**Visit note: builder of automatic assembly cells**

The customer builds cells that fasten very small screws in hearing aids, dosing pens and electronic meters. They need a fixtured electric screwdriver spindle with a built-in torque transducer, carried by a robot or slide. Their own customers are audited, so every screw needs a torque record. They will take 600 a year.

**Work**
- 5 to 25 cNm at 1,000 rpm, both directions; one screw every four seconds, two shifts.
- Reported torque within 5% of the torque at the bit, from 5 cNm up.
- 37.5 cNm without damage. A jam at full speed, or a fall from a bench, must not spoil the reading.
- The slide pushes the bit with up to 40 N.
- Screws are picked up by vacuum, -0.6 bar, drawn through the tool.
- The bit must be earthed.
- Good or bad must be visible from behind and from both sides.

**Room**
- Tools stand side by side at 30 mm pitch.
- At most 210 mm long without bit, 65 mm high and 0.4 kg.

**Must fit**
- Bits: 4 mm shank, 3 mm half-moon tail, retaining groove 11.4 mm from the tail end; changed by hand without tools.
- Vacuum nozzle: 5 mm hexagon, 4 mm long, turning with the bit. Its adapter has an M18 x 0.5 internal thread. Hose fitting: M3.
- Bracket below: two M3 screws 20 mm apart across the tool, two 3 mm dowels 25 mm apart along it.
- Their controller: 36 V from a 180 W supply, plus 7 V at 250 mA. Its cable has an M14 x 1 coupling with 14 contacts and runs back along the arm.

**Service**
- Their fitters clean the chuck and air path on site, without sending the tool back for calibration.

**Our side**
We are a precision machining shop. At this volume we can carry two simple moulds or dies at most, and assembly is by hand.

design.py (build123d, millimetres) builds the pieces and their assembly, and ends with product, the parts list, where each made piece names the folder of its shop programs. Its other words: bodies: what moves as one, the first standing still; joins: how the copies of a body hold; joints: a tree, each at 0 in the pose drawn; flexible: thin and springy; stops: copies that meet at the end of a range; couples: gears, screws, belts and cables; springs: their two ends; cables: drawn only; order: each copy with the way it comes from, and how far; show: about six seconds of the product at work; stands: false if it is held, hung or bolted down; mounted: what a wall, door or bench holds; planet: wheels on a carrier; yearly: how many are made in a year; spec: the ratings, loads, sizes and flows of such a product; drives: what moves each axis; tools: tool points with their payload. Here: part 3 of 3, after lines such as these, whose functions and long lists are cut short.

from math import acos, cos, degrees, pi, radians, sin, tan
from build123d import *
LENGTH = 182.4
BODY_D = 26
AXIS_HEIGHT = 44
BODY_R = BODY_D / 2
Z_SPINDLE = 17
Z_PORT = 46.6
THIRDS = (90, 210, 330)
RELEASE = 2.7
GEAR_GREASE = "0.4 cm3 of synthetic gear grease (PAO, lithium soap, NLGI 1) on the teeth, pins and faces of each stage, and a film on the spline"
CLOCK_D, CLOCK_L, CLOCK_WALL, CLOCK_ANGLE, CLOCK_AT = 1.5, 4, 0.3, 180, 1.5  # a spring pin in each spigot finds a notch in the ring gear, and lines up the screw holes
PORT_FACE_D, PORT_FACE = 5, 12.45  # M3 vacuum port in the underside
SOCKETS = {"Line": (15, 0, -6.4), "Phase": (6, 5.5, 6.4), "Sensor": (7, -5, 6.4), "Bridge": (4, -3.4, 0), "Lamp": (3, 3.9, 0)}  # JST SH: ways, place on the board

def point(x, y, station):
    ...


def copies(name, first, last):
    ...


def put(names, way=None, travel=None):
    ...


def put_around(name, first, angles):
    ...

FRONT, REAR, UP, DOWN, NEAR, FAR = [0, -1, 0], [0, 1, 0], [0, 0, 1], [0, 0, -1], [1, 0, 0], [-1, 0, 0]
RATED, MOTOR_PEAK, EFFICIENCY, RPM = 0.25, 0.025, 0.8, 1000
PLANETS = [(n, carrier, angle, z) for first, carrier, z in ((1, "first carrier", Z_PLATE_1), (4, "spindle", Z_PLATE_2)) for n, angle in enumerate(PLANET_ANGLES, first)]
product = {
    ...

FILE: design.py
    "order": [
        {"group": "output carrier", "steps": [put("Output carrier-1"), put(copies("Planet pin", 4, 6), REAR, 10), put(["Carrier bearing inner-1", "Carrier bearing outer-1"], FRONT, 40)]},
        {"group": "first carrier", "steps": [put("First carrier-1"), put("Sun gear-1", FRONT, 10), put(copies("Planet pin", 1, 3), REAR, 10)]},
        *[{"group": f"planet {n}", "steps": [put(f"Planet-{n}"), put(f"Planet bush-{n}", REAR, 6)]} for n, *_ in PLANETS],
        {"group": "motor", "steps": [
            put(["Motor stator-1", "Motor rotor-1", "Encoder-1", "Encoder magnet-1"]), put("Motor pinion-1", FRONT, 10), put("Motor flange-1", FRONT, 15), put(copies("Motor screw", 1, 3), FRONT, 15),
            *put_around("Clocking pin", 2, [CLOCK_ANGLE])]},
        # The bridge is wired, trimmed and sealed with a silicone coat before the gears go in. Each sun is turned slowly as it enters its planets.
        {"group": "drive unit", "steps": [
            put("Flexure-1"), *put_around("Clocking pin", 1, [CLOCK_ANGLE]), put("Dowel-1", FRONT, 10),
            put(["Strain gauge-1", "Strain gauge-3"], UP, 14), put(["Strain gauge-2", "Strain gauge-4", "Bridge terminal-1"], DOWN, 14),
            put("@output carrier", REAR, 40), put("Ring gear-1", REAR, 20), *put_around("Drive screw", 1, THIRDS),
            *[put(f"@planet {n}", REAR, 22) for n in (4, 5, 6)], {**put("@first carrier", REAR, 22), "grease": GEAR_GREASE},
            *[put(f"@planet {n}", REAR, 15) for n in (1, 2, 3)], {**put("Thrust washer-1", REAR, 12), "grease": GEAR_GREASE},
            put("@motor", REAR, 15), *put_around("Drive screw", 4, THIRDS)]},
        {"group": "spindle", "steps": [put("Drive spindle-1"), put(["Rear bearing inner-1", "Rear bearing outer-1"], REAR, 10), put("Bit sleeve-1", FRONT, 42)]},
        {"group": "front unit", "steps": [
            put("Spindle housing-1"), put("@spindle", REAR, 72), put("Preload spring-1", FRONT, 45), put("Preload washer-1", FRONT, 40),
            put(["Front bearing inner-1", "Front bearing outer-1"], FRONT, 40), put("Front retainer-1", FRONT, 35), put("Latch ball-1", DOWN, 14), put("Chuck ring-1", FRONT, 16),
            put("Latch spring-1", FRONT, 12), put("Snap ring-1", FRONT, 6)]},
        {"group": "cap", "steps": [put("Light guide-1"), put("End cap-1", DOWN, 20)]},
        {"group": "collar", "steps": [put("Collar nut-1"), put("Yellow ring-1", REAR, 8)]},
        {"group": "tool board", "steps": [put("Tool board-1"), put([f"{name} socket-1" for name in SOCKETS], NEAR, 10)]},
        {"group": "lamp board", "steps": [put("Lamp board-1"), put("Lamp socket-2", FRONT, 8), put("Lamp plug-2", FRONT, 8)]},
        # The board goes into the empty box. The connector's crimps snap into the line plug once they are through the wall.
        put("Centre housing-1"), put("@tool board", NEAR, 26), put("Board screw-1", NEAR, 28),
        put("Connector-1", REAR, 20), put("Earth tag-1", NEAR, 25), put("Board screw-2", NEAR, 28), put("Line plug-1", NEAR, 24),
        # The motor's leads go straight through the bore ahead of it; the bridge lead lies in the channel, its plug in the box.
        put("@drive unit", FRONT, 115), *put_around("Drive screw", 7, (0, 180)), put("Bridge plug-1", NEAR, 24),
        # With the tube still off, the motor's and the lamp's leads are laid forward, and their plugs pass head first along the channel.
        put(["Phase plug-1", "Sensor plug-1", "Lamp plug-1"], NEAR, 24),
        put("@front unit", FRONT, 15), put("@collar", FRONT, 68), put("Rear O-ring-1", FRONT, 56), put("Front O-ring-1", FRONT, 46), put("Nose-1", FRONT, 58), put("Front ring-1", FRONT, 35),
        # The lamp lead's slack stands out of the tube and through the band's window; it is plugged to its board outside, and slides back into the keel.
        put(copies("Tie rod", 1, 2), REAR, 70), put("Rear tube-1", REAR, 72), put("Band-1", REAR, 10), put(copies("Tie nut", 1, 2), REAR, 8),
        put("@lamp board", REAR, 12), put(copies("Lamp screw", 1, 2), REAR, 10), put("@cap", REAR, 10), put(copies("Cap screw", 1, 2), REAR, 12),
        put("Cover-1", UP, 56), put(copies("Cover screw", 1, 2), NEAR, 10), put(copies("Cover screw", 3, 4), FAR, 10),
    ],
    "show": [
        {"move": {"release": RELEASE}, "seconds": 0.6},
        {"move": {"release": 0}, "seconds": 0.4},
        {"move": {"spindle": -90}, "seconds": 0.7},
        {"move": {"spindle": 990}, "seconds": 2.2, "steady": True},
        {"move": {"spindle": 1090}, "seconds": 1.1},
        {"light": True, "seconds": 0.7},
        {"move": {"spindle": 1080}, "seconds": 0.3},
    ],
    "stands": False,
    "mounted": ["Centre housing-1"],
    "spec": {
        "size": [LENGTH, BODY_D, AXIS_HEIGHT + BODY_R],
        "grams": 300,
        "volts": 36,
        "watts": 37,
        "loads": [{"joint": "spindle", "newton_metres": 1.5 * RATED}, {"on": "Drive spindle-1", "newtons": 40, "way": REAR, "at": point(0, -1, Z_SPINDLE)}],
        "mates": [["Nose-1", "M3"], ["Centre housing-1", "M3"]],
        "flows": [{"of": "air", "bar": -0.6, "in": point(0, 0, 2), "out": point(0, 0.5 - PORT_FACE, Z_PORT), "bore": 1}],
    },
}
